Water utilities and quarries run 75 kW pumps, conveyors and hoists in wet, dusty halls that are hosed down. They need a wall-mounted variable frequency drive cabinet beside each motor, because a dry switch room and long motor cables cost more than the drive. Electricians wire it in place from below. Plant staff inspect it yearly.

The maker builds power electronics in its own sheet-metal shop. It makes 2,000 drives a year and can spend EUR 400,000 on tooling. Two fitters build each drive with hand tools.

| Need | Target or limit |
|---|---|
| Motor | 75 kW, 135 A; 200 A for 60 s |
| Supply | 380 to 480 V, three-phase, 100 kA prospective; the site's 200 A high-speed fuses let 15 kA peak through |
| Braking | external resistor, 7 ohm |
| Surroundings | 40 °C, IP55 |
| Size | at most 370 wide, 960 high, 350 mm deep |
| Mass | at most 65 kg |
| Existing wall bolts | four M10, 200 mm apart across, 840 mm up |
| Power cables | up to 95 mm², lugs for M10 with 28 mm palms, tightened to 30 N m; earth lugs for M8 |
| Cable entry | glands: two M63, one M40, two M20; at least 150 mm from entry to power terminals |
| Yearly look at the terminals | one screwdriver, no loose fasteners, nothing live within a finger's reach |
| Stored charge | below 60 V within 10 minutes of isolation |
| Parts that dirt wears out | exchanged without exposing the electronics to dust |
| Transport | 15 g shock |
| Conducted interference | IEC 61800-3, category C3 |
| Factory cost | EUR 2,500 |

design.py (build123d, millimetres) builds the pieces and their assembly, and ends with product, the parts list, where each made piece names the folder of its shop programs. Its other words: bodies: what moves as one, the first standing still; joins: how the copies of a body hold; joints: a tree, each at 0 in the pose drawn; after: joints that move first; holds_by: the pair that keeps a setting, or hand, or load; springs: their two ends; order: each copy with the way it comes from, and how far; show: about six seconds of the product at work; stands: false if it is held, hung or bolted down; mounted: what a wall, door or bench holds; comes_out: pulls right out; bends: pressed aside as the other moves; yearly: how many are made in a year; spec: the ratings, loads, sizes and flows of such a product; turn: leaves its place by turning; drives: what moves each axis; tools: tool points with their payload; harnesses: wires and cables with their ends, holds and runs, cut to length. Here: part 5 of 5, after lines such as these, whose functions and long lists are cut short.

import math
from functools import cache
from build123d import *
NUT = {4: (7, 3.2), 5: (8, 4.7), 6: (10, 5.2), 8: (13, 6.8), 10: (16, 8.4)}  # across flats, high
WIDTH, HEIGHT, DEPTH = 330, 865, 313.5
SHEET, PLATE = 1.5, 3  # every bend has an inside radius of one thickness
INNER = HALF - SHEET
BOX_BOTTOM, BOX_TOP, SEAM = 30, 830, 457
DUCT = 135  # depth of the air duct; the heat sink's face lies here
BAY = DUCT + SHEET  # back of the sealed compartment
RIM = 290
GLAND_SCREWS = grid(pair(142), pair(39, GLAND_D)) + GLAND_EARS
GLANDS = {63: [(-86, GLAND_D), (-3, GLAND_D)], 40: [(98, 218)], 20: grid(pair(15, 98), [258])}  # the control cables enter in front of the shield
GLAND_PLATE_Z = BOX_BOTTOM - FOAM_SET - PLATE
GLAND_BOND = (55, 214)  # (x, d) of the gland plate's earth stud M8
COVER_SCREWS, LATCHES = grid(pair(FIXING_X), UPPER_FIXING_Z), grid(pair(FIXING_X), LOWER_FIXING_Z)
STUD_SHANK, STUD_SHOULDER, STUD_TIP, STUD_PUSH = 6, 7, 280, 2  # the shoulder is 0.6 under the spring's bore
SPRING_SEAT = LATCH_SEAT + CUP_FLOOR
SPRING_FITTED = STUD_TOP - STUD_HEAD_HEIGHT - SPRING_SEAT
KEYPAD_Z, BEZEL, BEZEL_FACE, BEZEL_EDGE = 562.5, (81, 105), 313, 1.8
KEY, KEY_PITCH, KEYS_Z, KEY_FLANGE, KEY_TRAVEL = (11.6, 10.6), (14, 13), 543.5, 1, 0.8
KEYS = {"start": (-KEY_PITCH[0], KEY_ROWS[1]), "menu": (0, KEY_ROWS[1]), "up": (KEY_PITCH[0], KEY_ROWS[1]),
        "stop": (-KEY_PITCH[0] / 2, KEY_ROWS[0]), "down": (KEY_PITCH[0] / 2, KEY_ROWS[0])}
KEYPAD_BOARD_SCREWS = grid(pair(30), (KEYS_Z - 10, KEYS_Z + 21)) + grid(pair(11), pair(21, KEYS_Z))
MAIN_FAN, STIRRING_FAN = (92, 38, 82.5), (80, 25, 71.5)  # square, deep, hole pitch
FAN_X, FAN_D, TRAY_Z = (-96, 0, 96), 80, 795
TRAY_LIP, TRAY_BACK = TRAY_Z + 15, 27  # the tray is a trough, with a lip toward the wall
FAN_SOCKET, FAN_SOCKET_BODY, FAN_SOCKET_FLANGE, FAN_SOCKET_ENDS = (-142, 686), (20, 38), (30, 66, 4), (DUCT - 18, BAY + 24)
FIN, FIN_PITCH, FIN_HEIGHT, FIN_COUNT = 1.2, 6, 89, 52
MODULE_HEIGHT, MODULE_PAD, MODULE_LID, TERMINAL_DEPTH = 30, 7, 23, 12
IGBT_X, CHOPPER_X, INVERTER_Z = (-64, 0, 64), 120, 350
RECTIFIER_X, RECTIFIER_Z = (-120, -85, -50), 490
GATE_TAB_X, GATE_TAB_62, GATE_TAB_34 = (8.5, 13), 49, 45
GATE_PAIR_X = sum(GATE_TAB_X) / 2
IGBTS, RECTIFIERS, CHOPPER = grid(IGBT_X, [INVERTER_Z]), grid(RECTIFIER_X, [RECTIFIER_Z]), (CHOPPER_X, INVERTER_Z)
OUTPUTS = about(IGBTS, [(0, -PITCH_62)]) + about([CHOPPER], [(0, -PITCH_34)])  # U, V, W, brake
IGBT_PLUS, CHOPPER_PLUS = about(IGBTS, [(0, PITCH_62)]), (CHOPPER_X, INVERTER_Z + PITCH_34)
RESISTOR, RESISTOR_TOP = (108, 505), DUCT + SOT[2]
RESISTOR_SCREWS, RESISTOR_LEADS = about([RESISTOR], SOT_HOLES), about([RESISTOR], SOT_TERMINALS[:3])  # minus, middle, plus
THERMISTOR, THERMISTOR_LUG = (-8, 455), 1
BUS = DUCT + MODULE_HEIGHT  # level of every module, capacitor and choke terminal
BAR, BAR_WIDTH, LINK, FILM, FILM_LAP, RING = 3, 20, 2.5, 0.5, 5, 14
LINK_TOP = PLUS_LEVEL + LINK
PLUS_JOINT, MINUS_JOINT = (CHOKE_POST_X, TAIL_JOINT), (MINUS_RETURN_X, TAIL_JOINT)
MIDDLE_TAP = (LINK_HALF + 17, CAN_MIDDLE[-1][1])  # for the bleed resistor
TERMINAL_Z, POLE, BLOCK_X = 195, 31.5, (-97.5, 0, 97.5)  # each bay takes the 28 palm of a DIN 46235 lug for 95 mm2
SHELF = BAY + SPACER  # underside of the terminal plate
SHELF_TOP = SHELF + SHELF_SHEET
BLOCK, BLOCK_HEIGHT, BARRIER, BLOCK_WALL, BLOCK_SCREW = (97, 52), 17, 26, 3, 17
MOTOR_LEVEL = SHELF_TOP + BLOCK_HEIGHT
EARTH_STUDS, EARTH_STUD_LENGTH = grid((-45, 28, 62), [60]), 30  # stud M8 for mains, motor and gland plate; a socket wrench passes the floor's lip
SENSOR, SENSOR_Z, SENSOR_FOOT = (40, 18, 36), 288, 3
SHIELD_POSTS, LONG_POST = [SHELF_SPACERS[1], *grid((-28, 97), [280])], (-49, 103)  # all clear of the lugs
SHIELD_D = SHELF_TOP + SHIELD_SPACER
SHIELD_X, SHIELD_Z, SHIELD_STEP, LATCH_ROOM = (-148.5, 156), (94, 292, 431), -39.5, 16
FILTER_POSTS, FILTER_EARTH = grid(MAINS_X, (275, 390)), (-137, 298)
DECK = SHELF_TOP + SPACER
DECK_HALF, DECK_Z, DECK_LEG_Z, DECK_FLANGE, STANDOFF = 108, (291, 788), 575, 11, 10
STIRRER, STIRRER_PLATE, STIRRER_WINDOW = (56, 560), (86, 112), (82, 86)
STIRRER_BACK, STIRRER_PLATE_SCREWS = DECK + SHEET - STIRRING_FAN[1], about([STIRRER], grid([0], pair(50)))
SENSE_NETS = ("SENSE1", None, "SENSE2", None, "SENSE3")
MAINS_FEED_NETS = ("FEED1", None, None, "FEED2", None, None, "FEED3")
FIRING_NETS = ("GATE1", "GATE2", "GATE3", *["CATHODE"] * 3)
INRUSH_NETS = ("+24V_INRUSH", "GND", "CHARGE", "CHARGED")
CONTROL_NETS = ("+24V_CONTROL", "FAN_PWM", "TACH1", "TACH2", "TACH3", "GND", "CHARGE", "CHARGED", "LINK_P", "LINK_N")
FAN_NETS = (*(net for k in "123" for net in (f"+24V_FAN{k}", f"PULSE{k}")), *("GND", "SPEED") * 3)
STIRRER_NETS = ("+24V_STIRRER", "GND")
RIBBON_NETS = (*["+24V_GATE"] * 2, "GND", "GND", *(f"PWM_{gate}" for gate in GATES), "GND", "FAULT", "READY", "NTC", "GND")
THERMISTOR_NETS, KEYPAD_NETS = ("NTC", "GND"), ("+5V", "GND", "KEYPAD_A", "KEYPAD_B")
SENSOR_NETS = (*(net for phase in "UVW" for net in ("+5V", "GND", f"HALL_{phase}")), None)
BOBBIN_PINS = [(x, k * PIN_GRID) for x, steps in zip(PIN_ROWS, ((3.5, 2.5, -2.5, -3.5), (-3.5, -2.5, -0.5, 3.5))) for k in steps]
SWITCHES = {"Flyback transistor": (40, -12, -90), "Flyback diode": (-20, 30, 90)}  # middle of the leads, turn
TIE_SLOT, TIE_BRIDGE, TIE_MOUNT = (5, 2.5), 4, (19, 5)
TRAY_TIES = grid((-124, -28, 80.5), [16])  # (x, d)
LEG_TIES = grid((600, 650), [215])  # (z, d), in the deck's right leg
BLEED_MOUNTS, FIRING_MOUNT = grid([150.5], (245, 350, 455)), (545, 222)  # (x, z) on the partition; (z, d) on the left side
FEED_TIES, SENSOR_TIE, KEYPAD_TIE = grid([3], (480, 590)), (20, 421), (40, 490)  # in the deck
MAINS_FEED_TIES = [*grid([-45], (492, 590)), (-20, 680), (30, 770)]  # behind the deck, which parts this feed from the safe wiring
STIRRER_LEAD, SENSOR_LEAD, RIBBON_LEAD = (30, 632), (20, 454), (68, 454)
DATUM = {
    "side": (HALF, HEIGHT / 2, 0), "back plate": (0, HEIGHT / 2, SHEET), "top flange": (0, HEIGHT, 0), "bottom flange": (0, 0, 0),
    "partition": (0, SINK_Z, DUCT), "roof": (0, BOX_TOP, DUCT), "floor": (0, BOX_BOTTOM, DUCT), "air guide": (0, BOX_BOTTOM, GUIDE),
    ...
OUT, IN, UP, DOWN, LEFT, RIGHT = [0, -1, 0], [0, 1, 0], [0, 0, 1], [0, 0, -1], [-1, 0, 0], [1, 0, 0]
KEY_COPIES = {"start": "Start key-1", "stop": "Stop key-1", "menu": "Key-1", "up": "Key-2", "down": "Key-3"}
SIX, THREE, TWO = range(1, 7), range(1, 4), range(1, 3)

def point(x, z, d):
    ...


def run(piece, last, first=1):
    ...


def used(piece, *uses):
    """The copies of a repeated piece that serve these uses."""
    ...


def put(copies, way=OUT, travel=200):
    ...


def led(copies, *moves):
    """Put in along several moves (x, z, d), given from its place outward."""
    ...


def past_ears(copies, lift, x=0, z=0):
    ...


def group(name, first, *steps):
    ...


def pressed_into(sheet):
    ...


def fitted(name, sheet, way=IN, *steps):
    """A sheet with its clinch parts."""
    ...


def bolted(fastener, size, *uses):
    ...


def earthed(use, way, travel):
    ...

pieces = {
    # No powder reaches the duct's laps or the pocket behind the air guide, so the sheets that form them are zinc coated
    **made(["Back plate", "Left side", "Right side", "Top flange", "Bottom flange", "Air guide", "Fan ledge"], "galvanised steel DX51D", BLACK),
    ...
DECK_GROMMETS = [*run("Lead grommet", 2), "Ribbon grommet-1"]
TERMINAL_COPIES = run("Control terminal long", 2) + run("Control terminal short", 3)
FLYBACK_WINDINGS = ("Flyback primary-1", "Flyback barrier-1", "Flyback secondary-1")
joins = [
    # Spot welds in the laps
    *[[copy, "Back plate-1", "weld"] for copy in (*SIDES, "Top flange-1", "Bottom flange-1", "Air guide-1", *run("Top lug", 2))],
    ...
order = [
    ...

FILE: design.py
    *[put([f"Motor bar {phase}-1", f"Current sensor-{k}"]) for k, phase in zip(THREE, "UVW")],  # each sensor is first slid on to its bar
    put(used("Screw M3x8", "sensors")), *bolted("Output screw", 6, "outputs"),
    group("mains bars", "Core case-1", put("Filter core-1", UP, 30), {"put": ["Core potting-1"], "in_place": "poured"},
          put([f"Mains bar L{k}-1" for k in THREE], UP, 80),
          put([copy for k in THREE for copy in pressed_into(f"Mains bar L{k}-1")], IN, 16),
          put("Filter board-1", OUT, 30), *[put(used(piece, "filter board"), OUT, 30) for piece in ("Conical washer M4", "Screw M4x8")]),
    past_ears("@mains bars", BARRIER + 1, x=32), put(used("Screw M4x8", "core case")),
    *bolted("Screw M6x12", 6, "rectifier AC"), *bolted("Nut M10", 10, "mains", "motor"),

    # Deck, cross rail and shield
    put(used("Spacer", "deck")),
    group("transformer", "Flyback bobbin-1", put(run("Bobbin pin", len(BOBBIN_PINS)), IN, 10),
          *[{"put": [winding], "in_place": "wound"} for winding in FLYBACK_WINDINGS], put("Flyback core-1", LEFT, 30), put("Flyback core-2", RIGHT, 30)),
    *[group(f"cooler {k}", f"Board cooler-{k}", put(f"Thermal pad-{k}", way, 20), put(f"{switch}-1", way, 20), put(f"Screw M3x10-{k}", way, 20))
      for k, switch, way in zip(TWO, SWITCHES, (LEFT, RIGHT))],
    group("supply board", "Supply board-1", put("@cooler 1", OUT, 50), put("@cooler 2", OUT, 50), put(used("Screw M3x8", "coolers"), IN, 20),
          put("@transformer", OUT, 50)),
    group("stirrer", "Stirrer plate-1", put(["Stirring fan-1", "Stirring impeller-1"], IN, 40), put(run("Stirring fan screw", 4), OUT, 40),
          put(used("Fan nut", "stirring fan"), IN, 20)),
    fitted("deck", "Board deck-1", IN, put("@stirrer", OUT, 50), put(used("Screw M4x8", "stirrer plate"), OUT, 20), put(DECK_GROMMETS, OUT, 20),
           put("Inrush board-1", OUT, 40), put("@supply board", OUT, 40), put(used("Screw M3x8", "deck boards"), OUT, 40)),
    put("@deck"), put(used("Nut M5", "deck")), put(used("Screw M5x12", "deck")),
    past_ears("Chopper guard-1", STANDOFF, x=-40), put("Filter guard-1"), put(used("Screw M4x8", "guards")),
    group("control board", "Control board-1", put(TERMINAL_COPIES, OUT, 20)), put("@control board"), put(used("Screw M3x8", "control board")),
    fitted("left seat", "Rail seat-1"), fitted("right seat", "Rail seat-2"),
    group("cross rail", "Cross rail-1", put("@left seat", IN, 30), put("@right seat", IN, 30)),
    past_ears("@cross rail", -5, z=115), *earthed("cross rail", OUT, 40),
    put(run("Shield spacer", len(SHIELD_POSTS))), put(used("Plain washer", "shield")), put("Long spacer-1"),
    {**led("Terminal shield-1", (-36, 0, 0), (0, 0, 200)), "turn": {"at": point(SHIELD_X[1], TERMINAL_Z, SHIELD_D), "axis": UP, "angle": 20}},
    put(used("Screw M5x12", "shield")),

    # Fans, grille and gland plate
    group("fan tray", "Fan tray-1", *[put([f"Main fan-{k}", f"Main impeller-{k}"], DOWN, 40) for k in THREE],
          put(run("Main fan screw", 12), UP, 50), put(used("Fan nut", "main fans"), DOWN, 20)),
    put("@fan tray", UP, 130), *earthed("fan tray", UP, 80),
    put("Inlet grille-1", DOWN, 40), *earthed("grille", DOWN, 40),
    fitted("gland plate", "Gland plate-1", DOWN, put("Gland gasket-1", UP, 20), put(run("Gasket stop", len(GLAND_SCREWS)), UP, 20),
           put(used("Conical washer M8", "gland bond"), UP, 20), put(used("Nut M8", "gland bond"), UP, 20),
           put([copy for size, points in GLANDS.items() for copy in run(f"Blanking plug M{size}", len(points))], DOWN, 20),
           put([copy for size, points in GLANDS.items() for copy in run(f"Lock nut M{size}", len(points))], UP, 20)),
    put("@gland plate", DOWN, 40), put(run("Gland plate washer", len(GLAND_SCREWS)), DOWN, 40), put(used("Screw M5x12", "gland plate"), DOWN, 40),
    *[past_ears(used(piece, "rail bond"), 40, z=20) for piece in ("Conical washer M8", "Nut M8")],

    # Keypad and covers
    put(run("Joint tape", 2), OUT, 20),
    group("key mat", "Key mat-1", put(run("Contact pill", len(KEYS)), IN, 10)),  # the pills are laid into its mould
    group("keypad board", "Keypad board-1", put("Display-1", OUT, 20)),
    group("keypad", "Keypad bezel-1", put("Display window-1", OUT, 20), put(["Display foil-1", "Key foil-1"], OUT, 20),
          put(list(KEY_COPIES.values()), IN, 20), put("@key mat", IN, 20), put("@keypad board", IN, 20),
          put(run("Keypad board screw", len(KEYPAD_BOARD_SCREWS)), IN, 20)),
    group("upper cover", "Upper cover-1", put("Upper gasket-1", IN, 20), put("Keypad gasket-1", OUT, 20), put("@keypad", OUT, 30),
          put(run("Bezel screw", 4), IN, 30)),
    put("@upper cover", OUT, 60), put(run("Sealing washer", 6), OUT, 20), put(run("Cover screw", 6), OUT, 40),
    group("lower cover", "Lower cover-1", put("Lower gasket-1", IN, 30)), put("@lower cover", OUT, 60),
    *[group(f"latch {k}", f"Latch stud-{k}", put(f"Latch spring-{k}", IN, 30), put(f"Latch cup-{k}", IN, 30), put(f"Cross pin-{k}", RIGHT, 15))
      for k in SIX],
    *[{**led(f"@latch {k}", (0, 0, -STUD_PUSH), (0, 0, 50)), "lead": -4 * STUD_PUSH, "at": point(x, z, RIM)} for k, (x, z) in zip(SIX, LATCHES)],
]


# ---- Wiring

def plug(board, reference, **more):
    return {"board": f"{board} board-1", "ref": reference, **more}


def end(copy, by, place, out, **more):
    return {"on": copy, "by": by, "at": point(*place), "out": out, **more}


def tie(copy, place, way, **more):
    return {"tie": copy, "at": point(*place), "along": way, **more}


def fork(place, way):
    return {"at": point(*place), "along": way}


def link_wire(name, after, net, colour, ends, runs, holds=None):
    """One wire at link voltage. A fuse could leave the link charged unnoticed, so a sleeve makes it proof against short circuits."""
    return {"name": name, "after": after, "ends": ends, "holds": holds or {}, "runs": [{"via": via, "cover": "sleeve"} for via in runs],
            "wires": [[net, f"{a}.1", f"{b}.1", f"0.5 mm2 silicone 1000 V {colour}", 0.03] for a, b in zip(ends, list(ends)[1:])]}


DECK_FIXED, RAIL_FIXED = used("Screw M5x12", "deck")[0], used("Screw M4x8", "cross rail")[0]
CONTROL_FIXED = used("Screw M3x8", "control board")[0]
PLUS_SCREW = used("Screw M6x16", "link plus")[-1]
TAIL_STUDS = (*used("Clinch stud M6", "Plus return bar-1"), used("Clinch stud M6", "Minus plate-1")[1])
RESISTOR_ENDS = [end(screw, "ring M4", (x, z, RESISTOR_TOP), way)
                 for screw, (x, z), way in zip(used("Screw M4x8", "resistor leads"), RESISTOR_LEADS, (LEFT, RIGHT, UP))]
PHASE_COLOURS = ("brown", "black", "grey")
FAN_WIRES = [(k + 1, pin, FAN_NETS[2 * k + step - 1], 2 * k + step, f"AWG22 {colour}", amps) for k in range(3)
             for pin, step, colour, amps in ((1, 7, "black", 0.67), (2, 1, "red", 0.67), (3, 2, "yellow", 0.01), (4, 8, "blue", 0.01))]

harnesses = [
    # Each half of the bleed resistor lies across one row of cans: the link falls from 565 V to 60 V in 260 s
    link_wire("Bleed plus", used("Nut M6", "tails")[0], "DC+", "red",
              {"link": end(TAIL_STUDS[0], "ring M6", (*PLUS_JOINT, LINK_TOP), UP), "resistor": RESISTOR_ENDS[2]},
              [["link", 145, point(50, 496, 186), point(84, 520, 184), point(98, 543, 165), "resistor"]]),
    link_wire("Bleed minus", used("Nut M6", "tails")[0], "DC-", "blue",
              {"link": end(TAIL_STUDS[1], "ring M6", (*MINUS_JOINT, LINK_TOP), RIGHT), "resistor": RESISTOR_ENDS[0]},
              [["link", 64, "resistor"]]),
    link_wire("Bleed middle", used("Nut M4", "middle tap")[0], "MIDDLE", "white",
              {"link": end(*used("Clinch stud M4", "Middle plate-1"), "ring M4", (*MIDDLE_TAP, BUS + LINK), UP), "resistor": RESISTOR_ENDS[1]},
              [["link", 65, "t1", 107, "t2", 107, "t3", 58, "resistor"]],
              {f"t{k}": tie(f"Tie mount-{k}", (x, z, BAY + TIE_MOUNT[1] + 1), UP) for k, (x, z) in zip(THREE, BLEED_MOUNTS)}),

    {"name": "Link feed", "after": used("Screw M4x8", "fuse board")[0],
     "ends": {**{pole: plug("Link fuse", tab, by="flag 6.3", out=OUT, exit=RIGHT) for pole, tab in (("plus", "J1"), ("minus", "J2"))},
              **{tab: plug("Supply", tab, by="spade 6.3", out=OUT, after=DECK_FIXED) for tab in ("J1", "J2")}},
     "holds": {"y": fork((88, 558, 198), RIGHT),
               **{f"t{k}": tie("Board deck-1", (DECK_HALF + 3, z, d), UP, after=DECK_FIXED) for k, (z, d) in zip(TWO, LEG_TIES)}},
     "runs": [["plus", 60, "y"], ["minus", 45, "y"], {"via": ["y", 80, point(118, 566, 200), "t1", 52, "t2"], "cover": "sleeve"},
              ["t2", 146, point(118, 725, 265), "J1"], ["t2", 104, point(116, 683, 265), "J2"]],
     "wires": [["DC+", "plus.1", "J1.1", "1 mm2 silicone 1000 V red", 0.3], ["DC-", "minus.1", "J2.1", "1 mm2 silicone 1000 V blue", 0.3]]},

    # It shows the chopper's collector to its driver, which trips on a shorted brake resistor
    link_wire("Brake sensing", "Output screw-4", "BRAKE", "orange",
              {"bar": end("Output screw-4", "ring M6", (*OUTPUTS[3], MOTOR_LEVEL + BAR), UP), "board": plug("Gate", "J3", by="spade 6.3", out=OUT)},
              [["bar", 80, "board"]]),
    # It shows the upper IGBTs' collectors to their drivers, which trip on an output shorted to earth or to DC-
    link_wire("Collector sensing", PLUS_SCREW, "DC+", "red",
              {"link": end(PLUS_SCREW, "ring M6", (*CHOPPER_PLUS, LINK_TOP), RIGHT),
               "board": plug("Gate", "J4", by="spade 6.3", out=OUT, after=used("Screw M4x8", "gate board")[0])},
              [["link", 90, point(138, 374, 195), point(122, 382, 220), "board"]]),

    {"name": "Filter earth", "after": used("Nut M4", "filter earth")[0],
     "ends": {"stud": end(*used("Clinch stud M4", "Terminal plate-1"), "ring M4", (*FILTER_EARTH, SHELF_TOP), UP),
              "tab": plug("Filter", "J1", by="spade 6.3", out=OUT, after="@mains bars")},
     "runs": [["stud", 125, point(-154, 322, 235), "tab"]],
     "wires": [["PE", "stud.1", "tab.1", "2.5 mm2 flex green-yellow", 0.1]]},

    # The gasket and the floor's paint would part the cables' screens and armour from earth; the loop lets the plate be lowered to fit its glands
    {"name": "Gland plate bond", "after": used("Nut M8", "gland bond")[0],
     "ends": {"plate": end("Clinch stud M8-1", "ring M8", (GLAND_BOND[0], GLAND_PLATE_Z + PLATE, GLAND_BOND[1]), OUT),
              "rail": end("Earth stud-3", "ring M8", (*EARTH_STUDS[2], SHELF + NUT[8][1]), UP, row=OUT, after=used("Nut M8", "rail bond")[0])},
     "runs": [["plate", 150, point(56, 60, 256), point(60, 98, 224), "rail"]],
     "wires": [["PE", "plate.1", "rail.1", "25 mm2 flex green-yellow", 0.1]]},

    {"name": "Thyristor gates", "after": used("Screw M6x12", "rectifier AC")[0],
     "ends": {"board": plug("Inrush", "J2", after=DECK_FIXED),
              **{f"module{k}": end(f"Rectifier module-{k}", "spade 2.8", (x + GATE_PAIR_X, z + GATE_TAB_34, DUCT + MODULE_LID), OUT,
                                   pins={pin: point(x + tab, z + GATE_TAB_34, DUCT + MODULE_LID) for pin, tab in zip("GK", GATE_TAB_X)})
                 for k, (x, z) in zip(THREE, RECTIFIERS)}},
     "holds": {"t1": tie(*used("Tie mount", "Left side-1"), (TIE_MOUNT[1] + 2.5 - INNER, *FIRING_MOUNT), IN),
               **{f"y{k}": fork((x - 10, FIRING_MOUNT[0], 196), RIGHT) for k, x in zip(TWO, RECTIFIER_X)}},
     "runs": [{"via": via, "cover": "twisted"} for via in (["board", 70, "t1", 40, "y1", 36, "y2", 75, "module3"], ["y1", 38, "module1"], ["y2", 38, "module2"])],
     "wires": [[FIRING_NETS[pin - 1], f"board.{pin}", f"module{k}.{tab}", f"AWG22 PTFE 1000 V {colour}", 0.1]
               for k in THREE for pin, tab, colour in ((k, "G", "yellow"), (k + 3, "K", "red"))]},

    {"name": "Mains sensing", "after": DECK_FIXED, "ends": {"filter": plug("Filter", "J2"), "inrush": plug("Inrush", "J3")},
     "runs": [{"via": ["filter", 75, "inrush"], "cover": "sleeve"}],
     "wires": [[SENSE_NETS[pin - 1], f"filter.{pin}", f"inrush.{pin}", f"AWG22 PTFE 1000 V {colour}", 0.001]
               for pin, colour in zip((1, 3, 5), PHASE_COLOURS)]},

    {"name": "Mains feed", "after": DECK_GROMMETS[0],
     "ends": {"filter": plug("Filter", "J3", after=DECK_FIXED), "supply": plug("Supply", "J7", after=used("Screw M3x8", "deck boards")[0])},
     "holds": {f"t{k}": tie("Board deck-1", (x, z, DECK - 3), UP) for k, (x, z) in enumerate(MAINS_FEED_TIES, 1)},
     "runs": [{"via": ["filter", 66, "t1", 100, "t2", 97, "t3", 110, "t4", 75, point(30, 814, 242), "supply"], "cover": "sleeve"}],
     "wires": [[MAINS_FEED_NETS[pin - 1], f"filter.{pin}", f"supply.{pin}", f"AWG22 PTFE 1000 V {colour}", 0.17]
               for pin, colour in zip((1, 4, 7), PHASE_COLOURS)]},

    {"name": "Inrush feed", "after": RAIL_FIXED, "ends": {"supply": plug("Supply", "J5"), "inrush": plug("Inrush", "J1")},
     "runs": [["supply", 90, "inrush"]],
     "wires": [[net, f"supply.{pin}", f"inrush.{pin}", f"AWG24 {colour}", 0.06]
               for pin, (net, colour) in enumerate(zip(INRUSH_NETS, ("red", "black", "white", "violet")), 1)]},

    {"name": "Control feed", "after": used("Screw M3x8", "deck boards")[0],
     "ends": {"supply": plug("Supply", "J6"), "control": plug("Control", "J1", after=CONTROL_FIXED)},
     "holds": {f"t{k}": tie("Board deck-1", (x, z, DECK + SHEET + 3.5), UP) for k, (x, z) in zip(TWO, FEED_TIES)},
     "runs": [{"via": ["control", 65, "t1", 112, "t2", 75, "supply"], "cover": "braid"}],
     "wires": [[net, f"supply.{pin}", f"control.{pin}", *((f"AWG22 {colour}", 1) if colour in ("red", "black") else (f"AWG24 {colour}", 0.01))]
               for pin, (net, colour) in enumerate(zip(CONTROL_NETS, "red blue yellow orange brown black white violet green grey".split()), 1)]},

    {"name": "Gate ribbon", "after": used("Screw M4x8", "gate board")[0],
     "ends": {"gate": plug("Gate", "J1", exit=UP), "control": plug("Control", "J4", exit=UP, after=CONTROL_FIXED)},
     "runs": [["gate", 115, point(*RIBBON_LEAD, DECK), "control"]],
     "cables": [{"kind": "ribbon 16-way", "from": "control", "to": "gate",
                 "cores": [[net, str(pin), str(pin), "red" if pin == 1 else "grey", 0.15] for pin, net in enumerate(RIBBON_NETS, 1)]}]},

    {"name": "Thermistor lead", "after": used("Screw M4x8", "gate board")[0],
     "ends": {"lug": end("Thermistor-1", "lead", (THERMISTOR[0], THERMISTOR[1] + 17, DUCT + 2.5), UP, row=RIGHT, pitch=1.5), "gate": plug("Gate", "J2")},
     "runs": [{"via": ["lug", 105, point(-2, 472, 160), point(-14, 452, 202), "gate"], "cover": "sleeve"}],
     "wires": [[net, f"gate.{pin}", f"lug.{pin}", "AWG26 PTFE 1000 V white", 0.001] for pin, net in zip(TWO, THERMISTOR_NETS)]},

    {"name": "Current sensors", "after": used("Screw M3x8", "sensors")[0],
     "ends": {"control": plug("Control", "J2", after=CONTROL_FIXED),
              **{f"sensor{k}": end(f"Current sensor-{k}", "JST PH 4", (x, SENSOR_Z + SENSOR[1] / 2 + 4, SHELF_TOP + SENSOR[2] - 3), UP, row=RIGHT)
                 for k, x in zip(THREE, IGBT_X)}},
     "holds": {"y": fork((SENSOR_TIE[0], 360, 222), UP), "t1": tie("Board deck-1", (*SENSOR_TIE, DECK - 3.5), UP, after=DECK_FIXED)},
     "runs": [*[{"via": [*via, "y"], "cover": "twisted"} for via in (["sensor1", 115, point(-40, 334, 220)], ["sensor2", 65], ["sensor3", 80])],
              {"via": ["y", 65, "t1", 105, point(*SENSOR_LEAD, DECK), point(SENSOR_LEAD[0], 432, 268), "control"], "cover": "braid"}],
     "wires": [[SENSOR_NETS[3 * k + pin - 4], f"control.{3 * k + pin - 3}", f"sensor{k}.{pin}", f"AWG26 PTFE 1000 V {colour}", 0.02]
               for k in THREE for pin, colour in zip(THREE, ("red", "black", "white"))]},

    # Its loop lets the upper cover be held off while it is plugged; it can reach the inrush board, so it is insulated for the link's voltage
    {"name": "Keypad cable", "after": RAIL_FIXED, "ends": {"control": plug("Control", "J3"), "keypad": plug("Keypad", "J1")},
     "holds": {"t1": tie("Board deck-1", (*KEYPAD_TIE, DECK + SHEET + 2), UP)},
     "runs": [{"via": ["control", 100, "t1", 195, point(85, 555, 262), point(50, 595, 268), "keypad"], "cover": "twisted"}],
     "wires": [[net, f"control.{pin}", f"keypad.{pin}", f"AWG26 PTFE 1000 V {colour}", 0.1]
               for pin, (net, colour) in enumerate(zip(KEYPAD_NETS, ("red", "black", "green", "yellow")), 1)]},

    {"name": "Stirring fan lead", "after": used("Screw M3x8", "deck boards")[0],
     "ends": {"fan": end("Stirring fan-1", "lead", (STIRRER[0] - 24, STIRRER[1] + STIRRING_FAN[0] / 2, STIRRER_BACK + 2), UP, row=RIGHT),
              "supply": plug("Supply", "J4")},
     "runs": [{"via": ["fan", 130, point(*STIRRER_LEAD, DECK), point(4, 655, 275), "supply"], "cover": "twisted"}],
     "wires": [[net, f"supply.{pin}", f"fan.{pin}", f"AWG24 {colour}", 0.1] for pin, net, colour in zip(TWO, STIRRER_NETS, ("red", "black"))]},

    {"name": "Fan feed", "after": "Fan socket-1",
     "ends": {"socket": end("Fan socket-1", "lead", (*FAN_SOCKET, FAN_SOCKET_ENDS[1]), OUT, row=UP, pitch=2.5),
              "supply": plug("Supply", "J3", after=DECK_FIXED)},
     "runs": [{"via": ["socket", 120, "supply"], "cover": "braid"}],
     "wires": [[net, f"supply.{way}", f"socket.{way}", wire, amps] for k, pin, net, way, wire, amps in FAN_WIRES]},

    # Its loop lets the tray come out of the duct before it is unplugged
    {"name": "Fan tray", "after": used("Fan nut", "main fans")[0],
     "ends": {**{f"fan{k}": end(f"Main fan-{k}", "lead", (x + 24, TRAY_Z - 4, FAN_D - MAIN_FAN[0] / 2), IN, row=RIGHT) for k, x in zip(THREE, FAN_X)},
              "socket": end("Fan socket-1", "Deutsch 12", (*FAN_SOCKET, FAN_SOCKET_ENDS[0]), IN, row=UP, after="@fan tray")},
     "holds": {f"t{k}": tie("Fan tray-1", (x, TRAY_LIP - 5, d), LEFT) for k, (x, d) in zip(THREE, TRAY_TIES)},
     "runs": [*[{"via": [f"fan{k}", length, f"t{k}"], "cover": "sleeve"} for k, length in zip(THREE, (70, 70, 58))],
              {"via": ["t3", 114, "t2", 98, "t1", 255, point(-140, 740, 18), point(-142, 650, 40), "socket"], "cover": "braid"}],
     "wires": [[net, f"socket.{way}", f"fan{k}.{pin}", wire, amps] for k, pin, net, way, wire, amps in FAN_WIRES]},
]

LATCH_NAMES = [f"latch {k}" for k in SIX]
FAN_NAMES = [*[f"main fan {k}" for k in THREE], "stirring fan"]
FAN_PARTS = [*[(f"Main fan-{k}", f"Main impeller-{k}") for k in THREE], ("Stirring fan-1", "Stirring impeller-1")]

# Supplies and loads
# Mains, 3 x 400 V 140 A, from the installer's isolator and 200 A fuses: studs L1 to L3, mains bars, filter core and board, rectifier modules.
# Earth: three studs on the welded chassis, one with 25 mm2 to the gland plate; a wire to the filter; serrated washers on fan tray, grille and cross rail.
# Start: the filter board feeds the supply board from the mains; the inrush board then charges the link through the thyristors.
# Link, 540 V 160 A: feed bars, choke, return bars, link plates; it feeds IGBTs, chopper, bleed resistor and, through two fuses, the supply board.
# Motor, 3 x 400 V 150 A: output posts, motor bars through the current sensors, studs U, V, W.
# Supply board, 24 V 4 A: three main fans (0.67 A each, through the sealed socket), stirring fan (0.1 A), control, gate and inrush boards.
# Control board, 5 V: keypad and three current sensors. It reads the thermistor through the gate board, whose supply its safe-torque-off inputs cut.
# Inrush board: the three thyristors' gate tabs.
product = {
    "name": "Wall-mounted IP55 variable frequency drive, 75 kW",
    "yearly": 2000,
    "pieces": pieces,
    "bodies": {
        "frame": ["Back plate-1"],
        "lower cover": ["Lower cover-1", "Lower gasket-1", *run("Latch cup", 6), *run("Latch spring", 6)],
        **{name: [f"Latch stud-{k}", f"Cross pin-{k}"] for k, name in zip(SIX, LATCH_NAMES)},
        **{f"{key} key": [copy] for key, copy in KEY_COPIES.items()},
        **{name: [impeller] for name, (frame, impeller) in zip(FAN_NAMES, FAN_PARTS)},
    },
    "joins": joins,
    "joints": [
        {"name": "lower cover", "type": "slide", "on": "frame", "moves": "lower cover", "at": point(*DATUM["lower cover"]), "axis": OUT,
         "range": [0, 300], "comes_out": True,
         "after": {f"{name}.{move}": value for name in LATCH_NAMES for move, value in (("slide", -STUD_PUSH), ("turn", 90))}},
        *[{"name": name, "type": "turn-slide", "on": "lower cover", "moves": name, "at": point(x, z, RIM), "axis": OUT,
           "range": {"slide": [-STUD_PUSH, 0], "turn": [0, 90]}, "after": {f"{name}.slide": -STUD_PUSH},
           "holds_by": [f"Cross pin-{k}", f"Latch cam-{k}"]} for k, name, (x, z) in zip(SIX, LATCH_NAMES, LATCHES)],
        *[{"name": f"{key} key", "type": "slide", "on": "frame", "moves": f"{key} key", "at": point(*place, BEZEL_FACE), "axis": IN,
           "range": [0, KEY_TRAVEL]} for key, place in KEYS.items()],
        *[{"name": name, "type": "hinge", "on": "frame", "moves": name, "at": point(x, TRAY_Z, FAN_D), "axis": UP} for name, x in zip(FAN_NAMES, FAN_X)],
        {"name": "stirring fan", "type": "hinge", "on": "frame", "moves": "stirring fan", "at": point(*STIRRER, DECK), "axis": IN},
    ],
    # The fans' torques are estimated from their power and speed
    "drives": [{"joint": name, "by": list(parts), "rated": rated, "peak": 2 * rated, "speed": 6 * rpm, "brake": False}
               for name, parts, (rated, rpm) in zip(FAN_NAMES, FAN_PARTS, [(0.016, 6000)] * 3 + [(0.004, 3200)])],
    "tools": [],  # it carries no work and no tool
    "springs": [{"copy": f"Latch spring-{k}", "from": ["lower cover", point(x, z, SPRING_SEAT)], "to": [name, point(x, z, SPRING_SEAT + SPRING_FITTED)]}
                for k, name, (x, z) in zip(SIX, LATCH_NAMES, LATCHES)],
    "bends": [["Key mat-1", copy] for copy in KEY_COPIES.values()],
    "order": order,
    "harnesses": harnesses,
    "show": [
        {"move": {"start key": KEY_TRAVEL}, "seconds": 0.3}, {"move": {"start key": 0}, "seconds": 0.2},
        {"move": {name: 1440 for name in FAN_NAMES}, "light": True, "seconds": 1.5, "steady": True},
        {"move": {"stop key": KEY_TRAVEL}, "seconds": 0.3}, {"move": {"stop key": 0}, "seconds": 0.2},
        # The drive is isolated and left for ten minutes before it is opened
        {"move": {f"{name}.slide": -STUD_PUSH for name in LATCH_NAMES}, "seconds": 0.3},
        {"move": {f"{name}.turn": 90 for name in LATCH_NAMES}, "seconds": 1},
        {"move": {"lower cover": 300}, "seconds": 2.2},
    ],
    "stands": False,
    "mounted": ["Top flange-1", "Bottom flange-1"],
    "spec": {
        "size": [WIDTH, DEPTH, HEIGHT],
        "grams": 55000,
        # The 100 kA is the supply's prospective current; the bars bear what the installer's fuses let through
        "volts": 400, "amps": 150, "hz": 50, "ka": 100, "watts_lost": 1575, "cooling": "AF", "ip": "IP55",
        "flows": [{"of": "air", "in": point(44, BOX_BOTTOM + 10, FAN_D), "out": point(0, BOX_TOP - 10, FAN_D), "bore": FIN_PITCH - FIN}],
        # The way to the terminals; all six latches free the cover
        "swap": {"pull": OUT, "grip": "Lower cover-1", "release": LATCH_NAMES[0], "live": False, "tools": True},
        "mates": [["Terminal bolt-1", "stud M10"], ["Terminal bolt-5", "stud M10"], ["Earth stud-1", "stud M8"],
                  *[["Gland plate-1", f"gland hole M{size}", point(points[0][0], GLAND_PLATE_Z, points[0][1]), DOWN] for size, points in GLANDS.items()],
                  ["Heat sink-1", "sink 62", point(*IGBTS[1], DUCT), OUT], ["Heat sink-1", "sink 34", point(*RECTIFIERS[1], DUCT), OUT],
                  ["IGBT module-2", "module 62"], ["Rectifier module-2", "module 34"],
                  ["Heat sink-1", "sink SOT-227", point(*RESISTOR, DUCT), OUT], ["Bleed resistor-1", "module SOT-227"],
                  ["Flyback core-1", "ETD core 39"], ["Flyback bobbin-1", "ETD bobbin 39"]],
    },
}
